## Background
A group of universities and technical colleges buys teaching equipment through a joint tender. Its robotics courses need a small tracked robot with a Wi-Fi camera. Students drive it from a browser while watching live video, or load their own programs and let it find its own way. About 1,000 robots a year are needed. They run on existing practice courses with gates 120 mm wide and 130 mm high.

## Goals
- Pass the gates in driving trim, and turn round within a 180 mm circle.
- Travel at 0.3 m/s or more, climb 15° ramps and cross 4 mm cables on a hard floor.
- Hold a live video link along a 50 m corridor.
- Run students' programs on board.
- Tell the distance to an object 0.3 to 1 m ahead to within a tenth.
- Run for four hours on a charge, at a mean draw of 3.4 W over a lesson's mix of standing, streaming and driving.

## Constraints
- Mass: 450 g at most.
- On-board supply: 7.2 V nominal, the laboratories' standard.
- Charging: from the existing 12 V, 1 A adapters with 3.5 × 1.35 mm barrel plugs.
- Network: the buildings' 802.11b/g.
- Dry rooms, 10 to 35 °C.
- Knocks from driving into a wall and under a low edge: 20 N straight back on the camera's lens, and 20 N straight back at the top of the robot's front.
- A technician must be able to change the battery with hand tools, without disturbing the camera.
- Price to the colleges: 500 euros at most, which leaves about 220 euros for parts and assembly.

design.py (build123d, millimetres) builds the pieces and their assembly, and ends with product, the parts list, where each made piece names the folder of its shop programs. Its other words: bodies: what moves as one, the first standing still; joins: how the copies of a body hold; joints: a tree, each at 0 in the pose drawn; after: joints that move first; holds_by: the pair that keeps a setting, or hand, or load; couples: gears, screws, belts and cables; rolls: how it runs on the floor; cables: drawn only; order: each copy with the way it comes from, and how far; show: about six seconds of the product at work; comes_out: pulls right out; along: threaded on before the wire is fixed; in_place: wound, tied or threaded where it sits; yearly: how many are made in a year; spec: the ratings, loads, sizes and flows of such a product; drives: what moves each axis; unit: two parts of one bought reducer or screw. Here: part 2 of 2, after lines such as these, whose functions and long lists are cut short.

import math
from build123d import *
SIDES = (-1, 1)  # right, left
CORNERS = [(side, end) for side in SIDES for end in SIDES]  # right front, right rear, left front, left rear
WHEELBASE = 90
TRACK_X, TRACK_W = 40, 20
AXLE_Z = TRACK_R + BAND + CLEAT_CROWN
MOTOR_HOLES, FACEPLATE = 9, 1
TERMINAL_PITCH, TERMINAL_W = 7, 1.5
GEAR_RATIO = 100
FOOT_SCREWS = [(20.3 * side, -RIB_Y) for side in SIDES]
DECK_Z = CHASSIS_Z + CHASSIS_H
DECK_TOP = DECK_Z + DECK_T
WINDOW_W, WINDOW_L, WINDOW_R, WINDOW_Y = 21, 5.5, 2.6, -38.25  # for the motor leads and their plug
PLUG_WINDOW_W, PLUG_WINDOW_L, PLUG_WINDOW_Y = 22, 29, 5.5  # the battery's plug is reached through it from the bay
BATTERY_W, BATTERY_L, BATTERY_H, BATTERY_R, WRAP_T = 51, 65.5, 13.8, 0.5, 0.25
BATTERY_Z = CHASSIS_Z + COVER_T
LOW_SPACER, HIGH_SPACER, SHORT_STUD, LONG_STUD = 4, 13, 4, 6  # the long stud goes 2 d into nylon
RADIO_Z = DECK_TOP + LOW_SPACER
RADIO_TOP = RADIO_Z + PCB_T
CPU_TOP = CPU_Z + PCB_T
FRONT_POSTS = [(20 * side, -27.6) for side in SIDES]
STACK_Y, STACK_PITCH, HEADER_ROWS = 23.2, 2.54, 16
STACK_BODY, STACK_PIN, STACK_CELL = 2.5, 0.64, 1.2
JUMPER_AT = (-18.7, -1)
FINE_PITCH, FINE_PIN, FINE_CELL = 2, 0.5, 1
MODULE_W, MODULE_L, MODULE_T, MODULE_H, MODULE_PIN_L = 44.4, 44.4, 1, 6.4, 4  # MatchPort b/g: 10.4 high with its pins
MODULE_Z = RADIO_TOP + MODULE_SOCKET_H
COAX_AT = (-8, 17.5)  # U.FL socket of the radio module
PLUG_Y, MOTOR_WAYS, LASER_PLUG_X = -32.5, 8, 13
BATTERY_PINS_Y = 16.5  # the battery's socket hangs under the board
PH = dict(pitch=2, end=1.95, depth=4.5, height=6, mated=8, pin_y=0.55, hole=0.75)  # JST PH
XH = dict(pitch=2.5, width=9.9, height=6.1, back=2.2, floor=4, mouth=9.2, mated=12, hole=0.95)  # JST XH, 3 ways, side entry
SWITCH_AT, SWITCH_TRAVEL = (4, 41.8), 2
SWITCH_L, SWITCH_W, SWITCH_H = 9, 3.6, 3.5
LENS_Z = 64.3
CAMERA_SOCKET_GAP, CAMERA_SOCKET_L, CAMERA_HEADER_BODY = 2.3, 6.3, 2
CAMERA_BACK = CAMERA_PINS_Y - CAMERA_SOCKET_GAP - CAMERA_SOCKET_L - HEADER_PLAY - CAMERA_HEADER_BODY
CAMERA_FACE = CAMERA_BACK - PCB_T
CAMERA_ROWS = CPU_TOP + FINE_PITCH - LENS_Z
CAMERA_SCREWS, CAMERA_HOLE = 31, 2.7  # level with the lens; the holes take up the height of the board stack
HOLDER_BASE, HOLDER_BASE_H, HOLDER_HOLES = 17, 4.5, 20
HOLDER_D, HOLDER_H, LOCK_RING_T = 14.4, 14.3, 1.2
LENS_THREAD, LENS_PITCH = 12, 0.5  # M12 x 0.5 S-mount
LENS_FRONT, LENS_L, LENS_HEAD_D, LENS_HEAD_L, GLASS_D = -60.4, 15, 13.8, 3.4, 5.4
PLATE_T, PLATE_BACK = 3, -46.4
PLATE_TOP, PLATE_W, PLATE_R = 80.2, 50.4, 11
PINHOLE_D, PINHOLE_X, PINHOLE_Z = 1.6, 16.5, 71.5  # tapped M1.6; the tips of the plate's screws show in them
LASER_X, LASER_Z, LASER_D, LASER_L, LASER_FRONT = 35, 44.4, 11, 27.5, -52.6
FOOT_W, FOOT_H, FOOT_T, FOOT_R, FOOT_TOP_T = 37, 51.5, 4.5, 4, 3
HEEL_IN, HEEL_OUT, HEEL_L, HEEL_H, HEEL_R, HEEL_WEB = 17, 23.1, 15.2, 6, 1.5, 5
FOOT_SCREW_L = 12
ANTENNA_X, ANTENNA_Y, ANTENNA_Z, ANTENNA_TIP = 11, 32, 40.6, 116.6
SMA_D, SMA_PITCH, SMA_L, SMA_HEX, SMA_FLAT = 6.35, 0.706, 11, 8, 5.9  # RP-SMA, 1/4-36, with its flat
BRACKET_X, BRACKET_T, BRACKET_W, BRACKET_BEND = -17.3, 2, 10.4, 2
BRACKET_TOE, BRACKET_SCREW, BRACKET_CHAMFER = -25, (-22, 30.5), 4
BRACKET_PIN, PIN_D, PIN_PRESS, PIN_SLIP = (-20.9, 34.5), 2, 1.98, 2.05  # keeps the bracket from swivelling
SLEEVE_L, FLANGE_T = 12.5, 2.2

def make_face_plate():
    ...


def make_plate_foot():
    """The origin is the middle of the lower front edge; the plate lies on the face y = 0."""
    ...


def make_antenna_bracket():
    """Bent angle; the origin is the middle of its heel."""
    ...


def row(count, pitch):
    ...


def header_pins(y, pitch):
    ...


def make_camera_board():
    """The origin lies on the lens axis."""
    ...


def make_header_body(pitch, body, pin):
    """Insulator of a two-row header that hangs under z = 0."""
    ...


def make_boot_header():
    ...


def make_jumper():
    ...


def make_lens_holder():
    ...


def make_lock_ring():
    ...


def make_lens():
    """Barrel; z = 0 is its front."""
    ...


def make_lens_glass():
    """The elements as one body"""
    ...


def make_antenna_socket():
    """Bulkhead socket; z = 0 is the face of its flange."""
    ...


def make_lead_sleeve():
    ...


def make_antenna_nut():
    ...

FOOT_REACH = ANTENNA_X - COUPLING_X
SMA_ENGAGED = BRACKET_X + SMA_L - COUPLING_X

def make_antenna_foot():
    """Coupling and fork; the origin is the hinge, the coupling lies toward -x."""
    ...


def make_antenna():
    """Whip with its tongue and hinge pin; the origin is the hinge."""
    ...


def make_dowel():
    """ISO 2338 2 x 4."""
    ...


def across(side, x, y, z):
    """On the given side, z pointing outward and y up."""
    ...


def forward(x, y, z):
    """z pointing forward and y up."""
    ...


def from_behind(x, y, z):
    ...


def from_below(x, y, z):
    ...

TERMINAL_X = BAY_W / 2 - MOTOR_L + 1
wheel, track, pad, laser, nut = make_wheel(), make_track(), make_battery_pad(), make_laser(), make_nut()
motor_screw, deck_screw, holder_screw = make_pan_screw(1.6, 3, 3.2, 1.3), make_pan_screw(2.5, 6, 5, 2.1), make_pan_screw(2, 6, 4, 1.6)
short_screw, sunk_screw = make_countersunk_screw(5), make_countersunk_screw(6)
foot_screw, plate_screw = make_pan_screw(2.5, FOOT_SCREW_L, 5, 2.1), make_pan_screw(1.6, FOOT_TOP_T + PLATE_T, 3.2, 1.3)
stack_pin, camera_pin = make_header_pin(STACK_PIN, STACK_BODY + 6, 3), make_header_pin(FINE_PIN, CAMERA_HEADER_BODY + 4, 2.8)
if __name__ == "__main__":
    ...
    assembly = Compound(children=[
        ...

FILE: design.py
        Location((*JUMPER_AT, CPU_TOP)) * make_boot_header(),  # Boot header-1
        Location((*JUMPER_AT, CPU_TOP + STACK_BODY)) * make_jumper(),  # Boot jumper-1
        *[Location((x, y, CPU_TOP)) * nut for x, y in FRONT_POSTS],  # Nylon nut
        forward(0, CAMERA_BACK, LENS_Z) * make_camera_board(),  # Camera board-1
        forward(0, CAMERA_BACK, LENS_Z + CAMERA_ROWS) * make_header_body(FINE_PITCH, CAMERA_HEADER_BODY, FINE_PIN),  # Camera header-1
        *[forward(x, CAMERA_BACK, z) * camera_pin for x, z in header_pins(LENS_Z + CAMERA_ROWS, FINE_PITCH)],  # Camera pin
        forward(0, CAMERA_FACE, LENS_Z) * make_lens_holder(),  # Lens holder-1
        *[from_behind(x, CAMERA_BACK, LENS_Z) * holder_screw for x in row(2, HOLDER_HOLES)],  # Holder screw
        forward(0, CAMERA_FACE - HOLDER_H, LENS_Z) * make_lock_ring(),  # Lock ring-1
        forward(0, LENS_FRONT, LENS_Z) * make_lens(),  # Lens-1
        forward(0, LENS_FRONT, LENS_Z) * make_lens_glass(),  # Lens glass-1
        forward(0, PLATE_BACK, 0) * make_face_plate(),  # Face plate-1
        Location((0, PLATE_BACK, DECK_TOP)) * make_plate_foot(),  # Plate foot-1
        *[Location((x, y, DECK_TOP + HEEL_H)) * foot_screw for x, y in FOOT_SCREWS],  # Foot screw, thread lock
        *[from_behind(side * PINHOLE_X, PLATE_BACK + FOOT_TOP_T, PINHOLE_Z) * plate_screw for side in SIDES],  # Plate screw
        *[from_behind(x, CAMERA_BACK, LENS_Z) * holder_screw for x in row(2, CAMERA_SCREWS)],  # Camera screw, thread lock
        *[forward(side * LASER_X, LASER_FRONT, LASER_Z) * laser for side in SIDES],  # Laser
        Location((BRACKET_X + BRACKET_T, ANTENNA_Y, DECK_TOP)) * make_antenna_bracket(),  # Antenna bracket-1
        Location((*BRACKET_PIN, DECK_Z + 0.3)) * make_dowel(),  # Bracket pin-1
        from_below(*BRACKET_SCREW, DECK_Z) * sunk_screw,  # Bracket screw-1
        Location((*BRACKET_SCREW, DECK_TOP + BRACKET_T)) * nut,  # Bracket nut, thread lock-1
        across(1, BRACKET_X, ANTENNA_Y, ANTENNA_Z) * make_antenna_socket(),  # Antenna socket-1
        across(1, BRACKET_X - FLANGE_T, ANTENNA_Y, ANTENNA_Z) * make_lead_sleeve(),  # Antenna lead sleeve-1
        across(1, BRACKET_X + BRACKET_T, ANTENNA_Y, ANTENNA_Z) * make_antenna_nut(),  # Antenna nut-1
        Location((ANTENNA_X, ANTENNA_Y, ANTENNA_Z)) * make_antenna_foot(),  # Antenna foot-1
        Location((ANTENNA_X, ANTENNA_Y, ANTENNA_Z)) * make_antenna(),  # Antenna-1
    ])


# ---------------------------------------------------------------- the product

def copies(name, count):
    return [f"{name}-{k + 1}" for k in range(count)]


def thread(male, d, pitch, z0, z1, x=0, y=0):
    return {"male": male, "d": d, "pitch": pitch, "from": [x, y, z0], "to": [x, y, z1]}


def lead(d, colour, *corners):
    """A wire on the chassis along straight runs, with a bend of three diameters' radius at each corner."""
    corners = [Vector(corner) for corner in corners]
    runs = [(b - a).normalized() for a, b in zip(corners, corners[1:])]
    way = [(corners[0], runs[0])]
    for corner, before, after in zip(corners[1:], runs, runs[1:]):
        half = math.radians(before.get_angle(after)) / 2
        reach, rise = 3 * d * math.tan(half), 3 * d * (1 / math.cos(half) - 1)
        way += [(corner - before * reach, before), (corner + (after - before).normalized() * rise, (before + after).normalized()), (corner + after * reach, after)]
    way += [(corners[-1], runs[-1])]
    way = [way[0]] + [b for a, b in zip(way, way[1:]) if (b[0] - a[0]).length > 0.05]
    return {"d": d, "finish": f"{colour} plastic", "through": [["chassis", list(point), list(heading)] for point, heading in way]}


UP, DOWN, AHEAD, BACK = [0, 0, 1], [0, 0, -1], [0, -1, 0], [0, 1, 0]
PH_TOP, TERMINAL_TOP = RADIO_TOP + PH["mated"], AXLE_Z + TERMINAL_W / 2
BATTERY_TOP = BATTERY_Z + BATTERY_H
DUCT = (BATTERY_TOP + DECK_Z) / 2  # leads run between the battery and the deck


def battery_leads():
    """They lie in a bight on the pack, so that it can hang out of the bay while its plug is pulled."""
    start, level = BATTERY_PINS_Y - XH["mated"], RADIO_Z - XH["height"] / 2
    way = [(0, start, level), (0, 2, level), (0, -2.5, DUCT), (7, -9, DUCT), (-7, -18.5, DUCT), (0, -24, DUCT), (0, -28, DUCT), (0, -31, BATTERY_TOP)]
    return [lead(1.2, colour, *[(x + dx, y, z) for x, y, z in way]) for dx, colour in zip(row(3, XH["pitch"]), ("red", "yellow", "black"))]


def motor_leads(side):
    """Of a side's four ways the inner two feed the rear motor, over the battery and past the plug's window, and the outer two the front one.
    Red goes to the rearward tab of both, so that they turn the same way."""
    leads, d, over_motor = [], 0.9, DECK_Z - 0.6
    top, front = PH_TOP + 3 * d, WINDOW_Y
    for k, x in enumerate(row(MOTOR_WAYS, PH["pitch"])[MOTOR_WAYS // 2:]):
        rear, red = k < 2, k % 2 == 0
        tab = (1 if rear else -1) * WHEELBASE / 2 + (1 if red else -1) * TERMINAL_PITCH / 2
        lane, aside = TERMINAL_X + (0.4 if rear and not red else -0.6), PLUG_WINDOW_W / 2 + x + 0.5
        way = [(x, PLUG_Y, PH_TOP), (x, PLUG_Y, top), (x, front, top)]
        if rear:
            way += [(x, front, DUCT), (x + 4, -33, DUCT), (aside, -26, DUCT), (aside, 21, DUCT), (lane, 32 + k / 2, DUCT), (lane, tab, DUCT)]
        else:
            way += [(x + 1.5, front, over_motor), (lane, tab, over_motor)]
        leads.append(lead(d, "red" if red else "black", *[(side * px, py, pz) for px, py, pz in [*way, (lane, tab, TERMINAL_TOP)]]))
    return leads


def laser_leads(side):
    """Red is the socket's way at the lower x."""
    rear, bend = LASER_FRONT + LASER_L, -19.8
    outer = [(LASER_X + 0.7, rear, LASER_Z + 0.7), (LASER_X + 0.7, bend, LASER_Z + 0.7), (30.6, -22.4, 54.4), (24.6, -30, 58), (21.6, PLUG_Y, 50), (21.6, PLUG_Y, 42.7)]
    inner = [(LASER_X - 0.9, rear, LASER_Z - 0.7), (LASER_X - 0.9, bend, LASER_Z - 0.7), (28.4, -21.6, 51.6), (22, -28, 55.6), (19.4, PLUG_Y, 50), (19.4, PLUG_Y, 44.2)]
    return [lead(1.2, colour, *[(side * x, y, z) for x, y, z in [*way, (pin, PLUG_Y, way[-1][2]), (pin, PLUG_Y, PH_TOP)]])
            for colour, way, pin in zip(("black", "red")[::side], (outer, inner), (LASER_PLUG_X + PH["pitch"] / 2, LASER_PLUG_X - PH["pitch"] / 2))]


def antenna_lead():
    d, start, plug = 1.13, BRACKET_X - FLANGE_T - SLEEVE_L, MODULE_Z + MODULE_T + 1.6
    return lead(d, "black", (start, ANTENNA_Y, ANTENNA_Z), (start - 3 * d, ANTENNA_Y, ANTENNA_Z), (start - 3 * d, 24.6, 41),
                (-22, 19, 41.6), (-16, COAX_AT[1], plug), (COAX_AT[0] - 4, COAX_AT[1], plug))


LOCK_TURN = round((CAMERA_FACE - HOLDER_H - LOCK_RING_T - LENS_FRONT - LENS_HEAD_L) / LENS_PITCH * 360)  # until the ring meets the lens's head
LENS_TURNS = math.ceil((LENS_FRONT + LENS_L - CAMERA_FACE + HOLDER_H) / LENS_PITCH) + 4  # until it is clear of its holder
WHEELS = ["right front", "right rear", "left front", "left rear"]
AXLES = [[side * TRACK_X, end * WHEELBASE / 2, AXLE_Z] for side, end in CORNERS]
GEARMOTOR = "N20 gear motor with 100:1 spur gearbox, 6 V, 320 rpm, stall 0.21 N m at 1.6 A"
MODULE = "MatchPort 802.11b/g serial radio module, 3.3 V 250 mA"
SWITCH = "slide switch, angled, surface mount, 0.3 A"
STACK_SOCKET, STACK_HEADER = "socket strip 2 x 16, 2.54 mm, elevated", "pin header 2 x 16, 2.54 mm"
CAMERA_SOCKET, CAMERA_HEADER = "socket strip 2 x 16, 2 mm, angled", "pin header 2 x 16, 2 mm"
LENS = "M12 x 0.5 lens, 3.6 mm f/2"
ANTENNA = "2.4 GHz hinged whip antenna, RP-SMA"
PIGTAIL = "RP-SMA bulkhead socket with 1.13 mm coaxial lead"
STACK_CONTACTS, STACK_PINS, CAMERA_PINS = [copies(name, 2 * HEADER_ROWS) for name in ("Stack contact", "Stack pin", "Camera pin")]
CAMERA_CONTACTS = [f"{level} camera contact-{k + 1}" for k in range(HEADER_ROWS) for level in ("Lower", "Upper")]


def gearmotor(k):
    return [f"{name}-{k}" for name in ("Gearbox", "Gearbox gears", "Gearbox shaft", "Motor", "Motor end cap", "Motor rotor")]


def put(what, way, travel):
    return {"put": [what] if isinstance(what, str) else what, "from": way, "travel": travel}


def outward(side):
    return [side, 0, 0]


product = {
    "name": "Tracked wifi camera robot",
    "yearly": 1000,
    "pieces": {
        "Chassis": {"folder": "chassis", "material": "aluminium 6061-T6", "finish": "aluminium"},
        "Bottom cover": {"folder": "bottom_cover", "material": "phenolic laminate", "finish": "#26262c plastic"},
        "Deck": {"folder": "deck", "material": "phenolic laminate", "finish": "#26262c plastic"},
        "Battery pad": {"folder": "battery_pad", "material": "foam", "finish": "black foam"},
        "Wheel": {"folder": "wheel", "material": "ABS", "finish": "#6c6a72 plastic"},
        "Track": {"folder": "track", "material": "rubber NR", "finish": "black rubber"},
        "Face plate": {"folder": "face_plate", "material": "acrylic", "finish": "#26262c plastic"},
        "Plate foot": {"folder": "plate_foot", "material": "aluminium 6061-T6", "finish": "#222226 paint"},
        "Antenna bracket": {"folder": "antenna_bracket", "material": "aluminium 5052-H32", "finish": "#222226 paint"},
        "Radio and motor board": {"folder": "radio_board", "material": "FR4", "finish": "#1f7a45 plastic"},
        "Processor board": {"folder": "processor_board", "material": "FR4", "finish": "#b81e32 plastic"},
        "Camera board": {"folder": "camera_board", "material": "FR4", "finish": "#1f7a45 plastic"},
        "Gearbox": {"bought": GEARMOTOR, "material": "brass", "finish": "brass", "grams": 2.6,
                    "threads": [thread(False, 1.6, 0.35, 0, -FACEPLATE, x) for x in row(2, MOTOR_HOLES)]},
        "Gearbox gears": {"bought": GEARMOTOR, "material": "steel", "finish": "steel", "grams": 0.6},
        "Gearbox shaft": {"bought": GEARMOTOR, "material": "steel", "finish": "steel", "grams": 0.8},
        "Motor": {"bought": GEARMOTOR, "material": "steel", "finish": "zinc steel", "grams": 3.8},
        "Motor end cap": {"bought": GEARMOTOR, "material": "PA6", "finish": "black plastic", "grams": 0.3},
        "Motor rotor": {"bought": GEARMOTOR, "material": "steel", "finish": "copper", "grams": 1.9},
        "Motor capacitor": {"bought": "ceramic suppression capacitor 100 nF 50 V", "finish": "#d9a520 plastic", "grams": 0.1},
        "Battery": {"bought": "lithium-polymer battery 7.2 V 2.5 Ah, two cells with protection and balancing board and 10 k thermistor", "finish": "#2a56a8 plastic", "grams": 119},
        "Battery wrap": {"bought": "self-adhesive insulating paper tape, 0.25 mm", "material": "card", "finish": "#3f7a55 paint", "grams": 0.9},
        "Motor screw, thread lock": {"bought": "ISO7045 M1.6x3"},
        "Deck screw, thread lock": {"bought": "ISO7045 M2.5x6"},
        "Holder screw": {"bought": "ISO7045 M2x6"},
        "Cover screw, thread lock": {"bought": "ISO10642 M2x6"},
        "Foot screw, thread lock": {"bought": f"ISO7045 M2.5x{FOOT_SCREW_L}"},
        "Plate screw": {"bought": f"ISO7045 M1.6x{FOOT_TOP_T + PLATE_T}"},
        "Camera screw, thread lock": {"bought": "ISO7045 M2x6"},
        "Bracket pin": {"bought": "ISO2338 2x4"},
        "Bracket screw": {"bought": "ISO10642 M2x6"},
        "Spacer screw, thread lock": {"bought": "ISO10642 M2x5"},
        "Board nut, thread lock": {"bought": "ISO4032 M2", "finish": "brass"},
        "Bracket nut, thread lock": {"bought": "ISO4032 M2", "finish": "brass"},
        "Nylon nut": {"bought": "nylon hexagon nut M2", "material": "PA6", "finish": "#ece4e0 plastic", "grams": 0.02, "threads": [thread(False, 2, 0.4, 0, 1.6)]},
        **{name: {"bought": f"brass hexagon spacer M2 x 4, male-female, stud {stud} long", "material": "brass", "finish": "brass", "grams": 0.5,
                  "threads": [thread(False, 2, 0.4, 0, 3.5), thread(True, 2, 0.4, LOW_SPACER, LOW_SPACER + stud)]}
           for name, stud in (("Front spacer", LONG_STUD), ("Rear spacer", SHORT_STUD))},
        "Upper spacer": {"bought": "nylon hexagon spacer M2 x 13, male-female", "material": "PA6", "finish": "#ece4e0 plastic", "grams": 0.2,
                         "threads": [thread(False, 2, 0.4, 0, 6), thread(True, 2, 0.4, HIGH_SPACER, HIGH_SPACER + SHORT_STUD)]},
        "Stack socket": {"bought": STACK_SOCKET, "finish": "black plastic", "grams": 2},
        "Stack contact": {"bought": STACK_SOCKET, "material": "phosphor bronze", "finish": "gold", "grams": 0.06},
        "Stack header": {"bought": STACK_HEADER, "finish": "black plastic", "grams": 0.7},
        "Stack pin": {"bought": STACK_HEADER, "material": "brass", "finish": "gold", "grams": 0.04},
        "Boot header": {"bought": "pin header 1 x 2, 2.54 mm", "finish": "black plastic", "grams": 0.1},
        "Boot jumper": {"bought": "shorting jumper, 2.54 mm", "finish": "black plastic", "grams": 0.1},
        "Camera socket": {"bought": CAMERA_SOCKET, "finish": "black plastic", "grams": 0.8},
        "Lower camera contact": {"bought": CAMERA_SOCKET, "material": "phosphor bronze", "finish": "gold", "grams": 0.04},
        "Upper camera contact": {"bought": CAMERA_SOCKET, "material": "phosphor bronze", "finish": "gold", "grams": 0.04},
        "Camera header": {"bought": CAMERA_HEADER, "finish": "black plastic", "grams": 0.3},
        "Camera pin": {"bought": CAMERA_HEADER, "material": "brass", "finish": "gold", "grams": 0.02},
        "Radio socket": {"bought": "socket strip 1 x 20, 2 mm, surface mount", "finish": "black plastic", "grams": 0.6},
        "Battery socket": {"bought": "JST XH header, side entry, 3 ways, 3 A", "finish": "white plastic", "grams": 0.4},
        "Battery plug": {"bought": "JST XH plug, 3 ways, 3 A", "finish": "white plastic", "grams": 0.3},
        "Motor socket": {"bought": "JST PH header, 8 ways, 2 A", "finish": "white plastic", "grams": 0.6},
        "Motor plug": {"bought": "JST PH plug, 8 ways, 2 A", "finish": "white plastic", "grams": 0.4},
        "Laser socket": {"bought": "JST PH header, 2 ways, 2 A", "finish": "black plastic", "grams": 0.2},
        "Laser plug": {"bought": "JST PH plug, 2 ways, 2 A", "finish": "black plastic", "grams": 0.1},
        "Power switch": {"bought": SWITCH, "finish": "nickel", "grams": 0.4},
        "Switch slider": {"bought": SWITCH, "finish": "black plastic", "grams": 0.1},
        "Charge socket": {"bought": "DC barrel socket 3.5 x 1.35, 2 A, surface mount", "finish": "black plastic", "grams": 0.8},
        "Radio module": {"bought": MODULE, "finish": "#2c8a60 plastic", "grams": 8},
        "Radio pins": {"bought": MODULE, "finish": "tin", "grams": 0.3},
        "Radio shield": {"bought": MODULE, "finish": "blackened steel", "grams": 4},
        "Lens holder": {"bought": "M12 x 0.5 lens holder, holes 20 apart", "material": "PC", "finish": "black plastic", "grams": 1.6,
                        "threads": [thread(False, LENS_THREAD, LENS_PITCH, HOLDER_H, HOLDER_BASE_H - 1.2)]
                        + [thread(False, 2, 0.4, 0, HOLDER_BASE_H, x) for x in row(2, HOLDER_HOLES)]},
        "Lock ring": {"bought": "M12 x 0.5 lens lock ring", "material": "aluminium", "finish": "#222226 paint", "grams": 0.2,
                      "threads": [thread(False, LENS_THREAD, LENS_PITCH, 0, LOCK_RING_T)]},
        "Lens": {"bought": LENS, "material": "aluminium", "finish": "#222226 paint", "grams": 3.5,
                 "threads": [thread(True, LENS_THREAD, LENS_PITCH, -LENS_HEAD_L, -LENS_L)]},
        "Lens glass": {"bought": LENS, "material": "glass", "finish": "clear", "grams": 0.8},
        "Laser": {"bought": "laser module 650 nm 1 mW, 3.3 V 30 mA, brass barrel 11 h6", "material": "brass", "finish": "brass", "grams": 13},
        "Antenna socket": {"bought": PIGTAIL, "material": "brass", "finish": "gold", "grams": 3.5, "threads": [thread(True, SMA_D, SMA_PITCH, 0, SMA_L)]},
        "Antenna lead sleeve": {"bought": PIGTAIL, "finish": "black plastic", "grams": 0.2},
        "Antenna lead plug": {"bought": "U.FL coaxial plug", "material": "brass", "finish": "gold", "grams": 0.1},
        "Antenna nut": {"bought": "SMA panel nut 1/4-36", "material": "brass", "finish": "gold", "grams": 0.3, "threads": [thread(False, SMA_D, SMA_PITCH, 0, 1.6)]},
        "Antenna foot": {"bought": ANTENNA, "finish": "#303036 plastic", "grams": 4,
                         "threads": [{"male": False, "d": SMA_D, "pitch": SMA_PITCH, "from": [-FOOT_REACH, 0, 0], "to": [SMA_ENGAGED - FOOT_REACH, 0, 0]}]},
        "Antenna": {"bought": ANTENNA, "finish": "#303036 plastic", "grams": 4},
    },
    "bodies": {
        "chassis": ["Chassis-1"],
        **{f"{name} wheel": [f"Wheel-{k}", f"Gearbox shaft-{k}"] for k, name in enumerate(WHEELS, 1)},
        **{f"{name} rotor": [f"Motor rotor-{k}"] for k, name in enumerate(WHEELS, 1)},
        "antenna": ["Antenna-1"],
        "lens": ["Lens-1", "Lens glass-1"],
        "lock ring": ["Lock ring-1"],
        "slider": ["Switch slider-1"],
    },
    "joins": [
        *[[f"Wheel-{k}", f"Gearbox shaft-{k}", "press"] for k in range(1, 5)],
        *[[f"Motor capacitor-{k}", f"Motor end cap-{k}", "solder"] for k in range(1, 5)],  # to the cap's two brass tabs
        *[[pad, "Deck-1", "glue"] for pad in copies("Battery pad", 2)], ["Battery wrap-1", "Battery-1", "glue"],  # both are self-adhesive
        *[[part, "Radio and motor board-1", "solder"] for part in [*STACK_CONTACTS, "Battery socket-1", "Power switch-1", "Charge socket-1",
                                                                   *copies("Radio socket", 2), "Motor socket-1", *copies("Laser socket", 2)]],
        *[[part, "Processor board-1", "solder"] for part in STACK_PINS + CAMERA_CONTACTS],
        *[[pin, "Camera board-1", "solder"] for pin in CAMERA_PINS],
        ["Boot header-1", "Processor board-1", "solder"],
        ["Face plate-1", "Plate foot-1", "glue"],  # acrylic transfer tape keeps the plate flat on the foot below its two screws
        *[[laser, "Face plate-1", "press"] for laser in copies("Laser", 2)],
        ["Bracket pin-1", "Antenna bracket-1", "press"],
        *[[pin, contact, "press"] for pin, contact in zip(STACK_PINS + CAMERA_PINS, STACK_CONTACTS + CAMERA_CONTACTS)],
        *[[f"Radio pins-{k}", f"Radio socket-{k}", "press"] for k in (1, 2)],
        *[[f"Laser plug-{k}", f"Laser socket-{k}", "press"] for k in (1, 2)], ["Motor plug-1", "Motor socket-1", "press"],
        ["Battery plug-1", "Battery socket-1", "press"], ["Antenna lead plug-1", "Radio module-1", "press"], ["Boot jumper-1", "Boot header-1", "press"],
    ],
    "joints": [
        *[{"name": f"{name} wheel", "type": "hinge", "on": "chassis", "moves": f"{name} wheel", "at": at, "axis": [1, 0, 0]} for name, at in zip(WHEELS, AXLES)],
        *[{"name": f"{name} rotor", "type": "hinge", "on": "chassis", "moves": f"{name} rotor", "at": [side * 10, end * WHEELBASE / 2, AXLE_Z], "axis": [1, 0, 0]}
          for name, (side, end) in zip(WHEELS, CORNERS)],
        {"name": "antenna", "type": "hinge", "on": "chassis", "moves": "antenna", "at": [ANTENNA_X, ANTENNA_Y, ANTENNA_Z], "axis": [0, 1, 0], "range": [0, 90],
         "holds_by": ["Antenna-1", "Antenna foot-1"]},
        {"name": "lock ring", "type": "screw", "on": "lens", "moves": "lock ring", "at": [0, CAMERA_FACE - HOLDER_H, LENS_Z], "axis": AHEAD, "pitch": LENS_PITCH,
         "range": [0, LOCK_TURN]},
        {"name": "focus", "type": "screw", "on": "chassis", "moves": "lens", "at": [0, CAMERA_FACE - HOLDER_H, LENS_Z], "axis": AHEAD, "pitch": LENS_PITCH,
         "range": [-LOCK_TURN, LENS_TURNS * 360], "comes_out": True, "after": {"lock ring": LOCK_TURN}, "holds_by": ["Lock ring-1", "Lens holder-1"]},
        {"name": "power switch", "type": "slide", "on": "chassis", "moves": "slider", "at": [*SWITCH_AT, RADIO_TOP + SWITCH_H / 2], "axis": [-1, 0, 0],
         "range": [0, SWITCH_TRAVEL], "holds_by": ["Switch slider-1", "Power switch-1"]},
    ],
    "couples": [
        *[{"follows": f"{name} rotor", "drive": f"{name} wheel", "ratio": GEAR_RATIO, "between": [f"Motor rotor-{k}", f"Gearbox shaft-{k}"], "unit": True}
          for k, name in enumerate(WHEELS, 1)],
        {"follows": "right rear wheel", "drive": "right front wheel", "between": ["Wheel-2", "Wheel-1"], "belt": "Track-1"},
        {"follows": "left rear wheel", "drive": "left front wheel", "between": ["Wheel-4", "Wheel-3"], "belt": "Track-2"},
    ],
    # On 7.2 V a gearmotor runs at 350 rpm under load, which is 430 mm/s of track. Its half of the bridge's 1.33 A sets the peak;
    # turning on the spot asks 0.01 N m of each
    "drives": [{"joint": f"{name} wheel", "by": [f"Motor-{k}", f"Motor rotor-{k}"], "rated": 0.04, "peak": 0.08, "speed": 2100, "brake": False}
               for k, name in enumerate(WHEELS, 1)],
    # It stands and runs on its tracks; the wheels inside them never touch the floor
    "rolls": {"along": AHEAD, "wheels": [[f"{name} wheel", f"Wheel-{k}"] for k, name in enumerate(WHEELS, 1)]},
    # Rails: the pack gives 7.2 V through a 2.6 A resettable fuse and a P-channel switch that the slide switch turns on; there is no stop button.
    #   7.2 V, 2.9 A at most, on a 3 A plug: a DRV8833 with one bridge a side, limited to 1.33 A, and four motor leads to each side's two motors.
    #   3.3 V, 0.6 A, from a step-down converter: radio module 250 mA, processor and camera 300 mA through the stack and camera
    #   headers, and the two lasers, 30 mA each, switched by a transistor and fed by two leads each.
    #   Charging: a 12 V 1 A adapter (10 to 15 V) feeds an LTC4002-8.4 on the radio board, which gives the pack 1 A up to 8.4 V, whether the robot is
    #   on or off, stops after three hours, and pauses outside 0 to 50 C by the pack's thermistor (the yellow lead). The processor reads the pack's volts.
    #   A coaxial lead feeds the antenna.
    "cables": [*battery_leads(), *motor_leads(-1), *motor_leads(1), *laser_leads(-1), *laser_leads(1), antenna_lead()],
    # The battery goes in last, and is unplugged and changed through the bottom cover. Plate, lasers and camera go on and off as one head
    "order": [
        {"put": ["Chassis-1"]},
        *[step for k, (side, end) in enumerate(CORNERS, 1) for step in (
            {"group": f"drive {k}", "steps": [{"put": gearmotor(k)}, put(f"Motor capacitor-{k}", DOWN, 8)]},
            put(f"@drive {k}", UP, 20),
            put([f"Motor screw, thread lock-{2 * k - 1}", f"Motor screw, thread lock-{2 * k}"], outward(side), 12))],
        {"group": "bracket", "steps": [{"put": ["Antenna bracket-1"]}, put("Bracket pin-1", DOWN, 10)]},
        {"group": "deck", "steps": [
            {"put": ["Deck-1"]},
            put(copies("Front spacer", 2) + copies("Rear spacer", 2), UP, 10), put(copies("Spacer screw, thread lock", 4), DOWN, 10),
            put("@bracket", UP, 10), put("Bracket screw-1", DOWN, 10), put("Bracket nut, thread lock-1", UP, 25),
            put(copies("Battery pad", 2), DOWN, 10)]},
        put("@deck", UP, 20), put(copies("Deck screw, thread lock", 4), UP, 25),
        put(["Wheel-1", "Wheel-2"], outward(-1), 15), put(["Wheel-3", "Wheel-4"], outward(1), 15),
        {"put": copies("Track", 2), "in_place": "wound"},
        {"group": "radio board", "steps": [
            {"put": ["Radio and motor board-1"]},
            put([*copies("Radio socket", 2), "Charge socket-1"], UP, 10),
            put(["Stack socket-1", *STACK_CONTACTS], UP, 15), put(["Motor socket-1", *copies("Laser socket", 2)], UP, 15),
            put("Battery socket-1", DOWN, 15),
            put(["Power switch-1", "Switch slider-1"], UP, 15)]},
        put("@radio board", UP, 30), put(copies("Board nut, thread lock", 2), UP, 15), put(copies("Upper spacer", 2), UP, 15),
        put("Motor plug-1", UP, 15),
        put(["Radio module-1", "Radio shield-1", *copies("Radio pins", 2)], UP, 25),
        put(["Antenna socket-1", "Antenna lead sleeve-1"], outward(-1), 20), put("Antenna nut-1", outward(1), 15), put("Antenna lead plug-1", UP, 15),
        {"group": "processor", "steps": [{"put": ["Processor board-1"]}, put(["Stack header-1", *STACK_PINS], DOWN, 10),
                                         put(["Camera socket-1", *CAMERA_CONTACTS], UP, 10), put("Boot header-1", UP, 10), put("Boot jumper-1", UP, 10)]},
        put("@processor", UP, 20), put(copies("Nylon nut", 2), UP, 10),
        {"group": "camera", "steps": [
            {"put": ["Camera board-1"]}, put(["Camera header-1", *CAMERA_PINS], BACK, 10),
            put("Lens holder-1", AHEAD, 10), put(copies("Holder screw", 2), BACK, 10)]},
        {"group": "plate", "steps": [{"put": ["Face plate-1"]}, put(copies("Laser", 2), BACK, 15)]},
        {"group": "head", "steps": [
            {"put": ["Plate foot-1"]}, put("@plate", AHEAD, 30), put(copies("Plate screw", 2), BACK, 15),
            put("@camera", BACK, 25), put(copies("Camera screw, thread lock", 2), BACK, 15)]},  # tightened once the header is in its socket
        put("@head", AHEAD, 40), put(copies("Foot screw, thread lock", 2), UP, 60),
        *[{"put": [f"Laser plug-{k}"], "path": [[0, 0, 5], [side * 9, -1, 0], [0, 0, 45]]} for k, side in enumerate(SIDES, 1)],
        {"group": "lens", "steps": [{"put": ["Lens-1", "Lens glass-1"]}, put("Lock ring-1", BACK, 15)]},
        put("@lens", AHEAD, 15),
        {"put": ["Battery plug-1"], "path": [[0, -6, 0], [0, 0, -30]]},
        {"group": "battery", "steps": [{"put": ["Battery-1"]}, {"put": ["Battery wrap-1"], "in_place": "wound"}]},
        put("@battery", DOWN, 25), put("Bottom cover-1", DOWN, 10), put(copies("Cover screw, thread lock", 4), DOWN, 10),
        put(["Antenna foot-1", "Antenna-1"], outward(1), 45),
    ],
    "show": [{"move": {"roll": 250}, "seconds": 1.8}, {"light": True, "seconds": 1}, {"move": {"roll": 0}, "seconds": 1.8},
             {"move": {"antenna": 60}, "seconds": 0.7}, {"move": {"antenna": 0}, "seconds": 0.7}],
    # Size, mass; the watts are its mean draw; the loads are the knocks of driving under a low edge and into a wall
    "spec": {"size": [100, 120, None], "grams": 410, "volts": 7.2, "watts": 3.4, "run_hours": 4,
             "loads": [{"on": "Face plate-1", "newtons": 20, "way": BACK, "at": [0, PLATE_BACK - PLATE_T, PLATE_TOP - 2]},
                       {"on": "Lens-1", "newtons": 20, "way": BACK, "at": [0, LENS_FRONT, LENS_Z]}]},
}
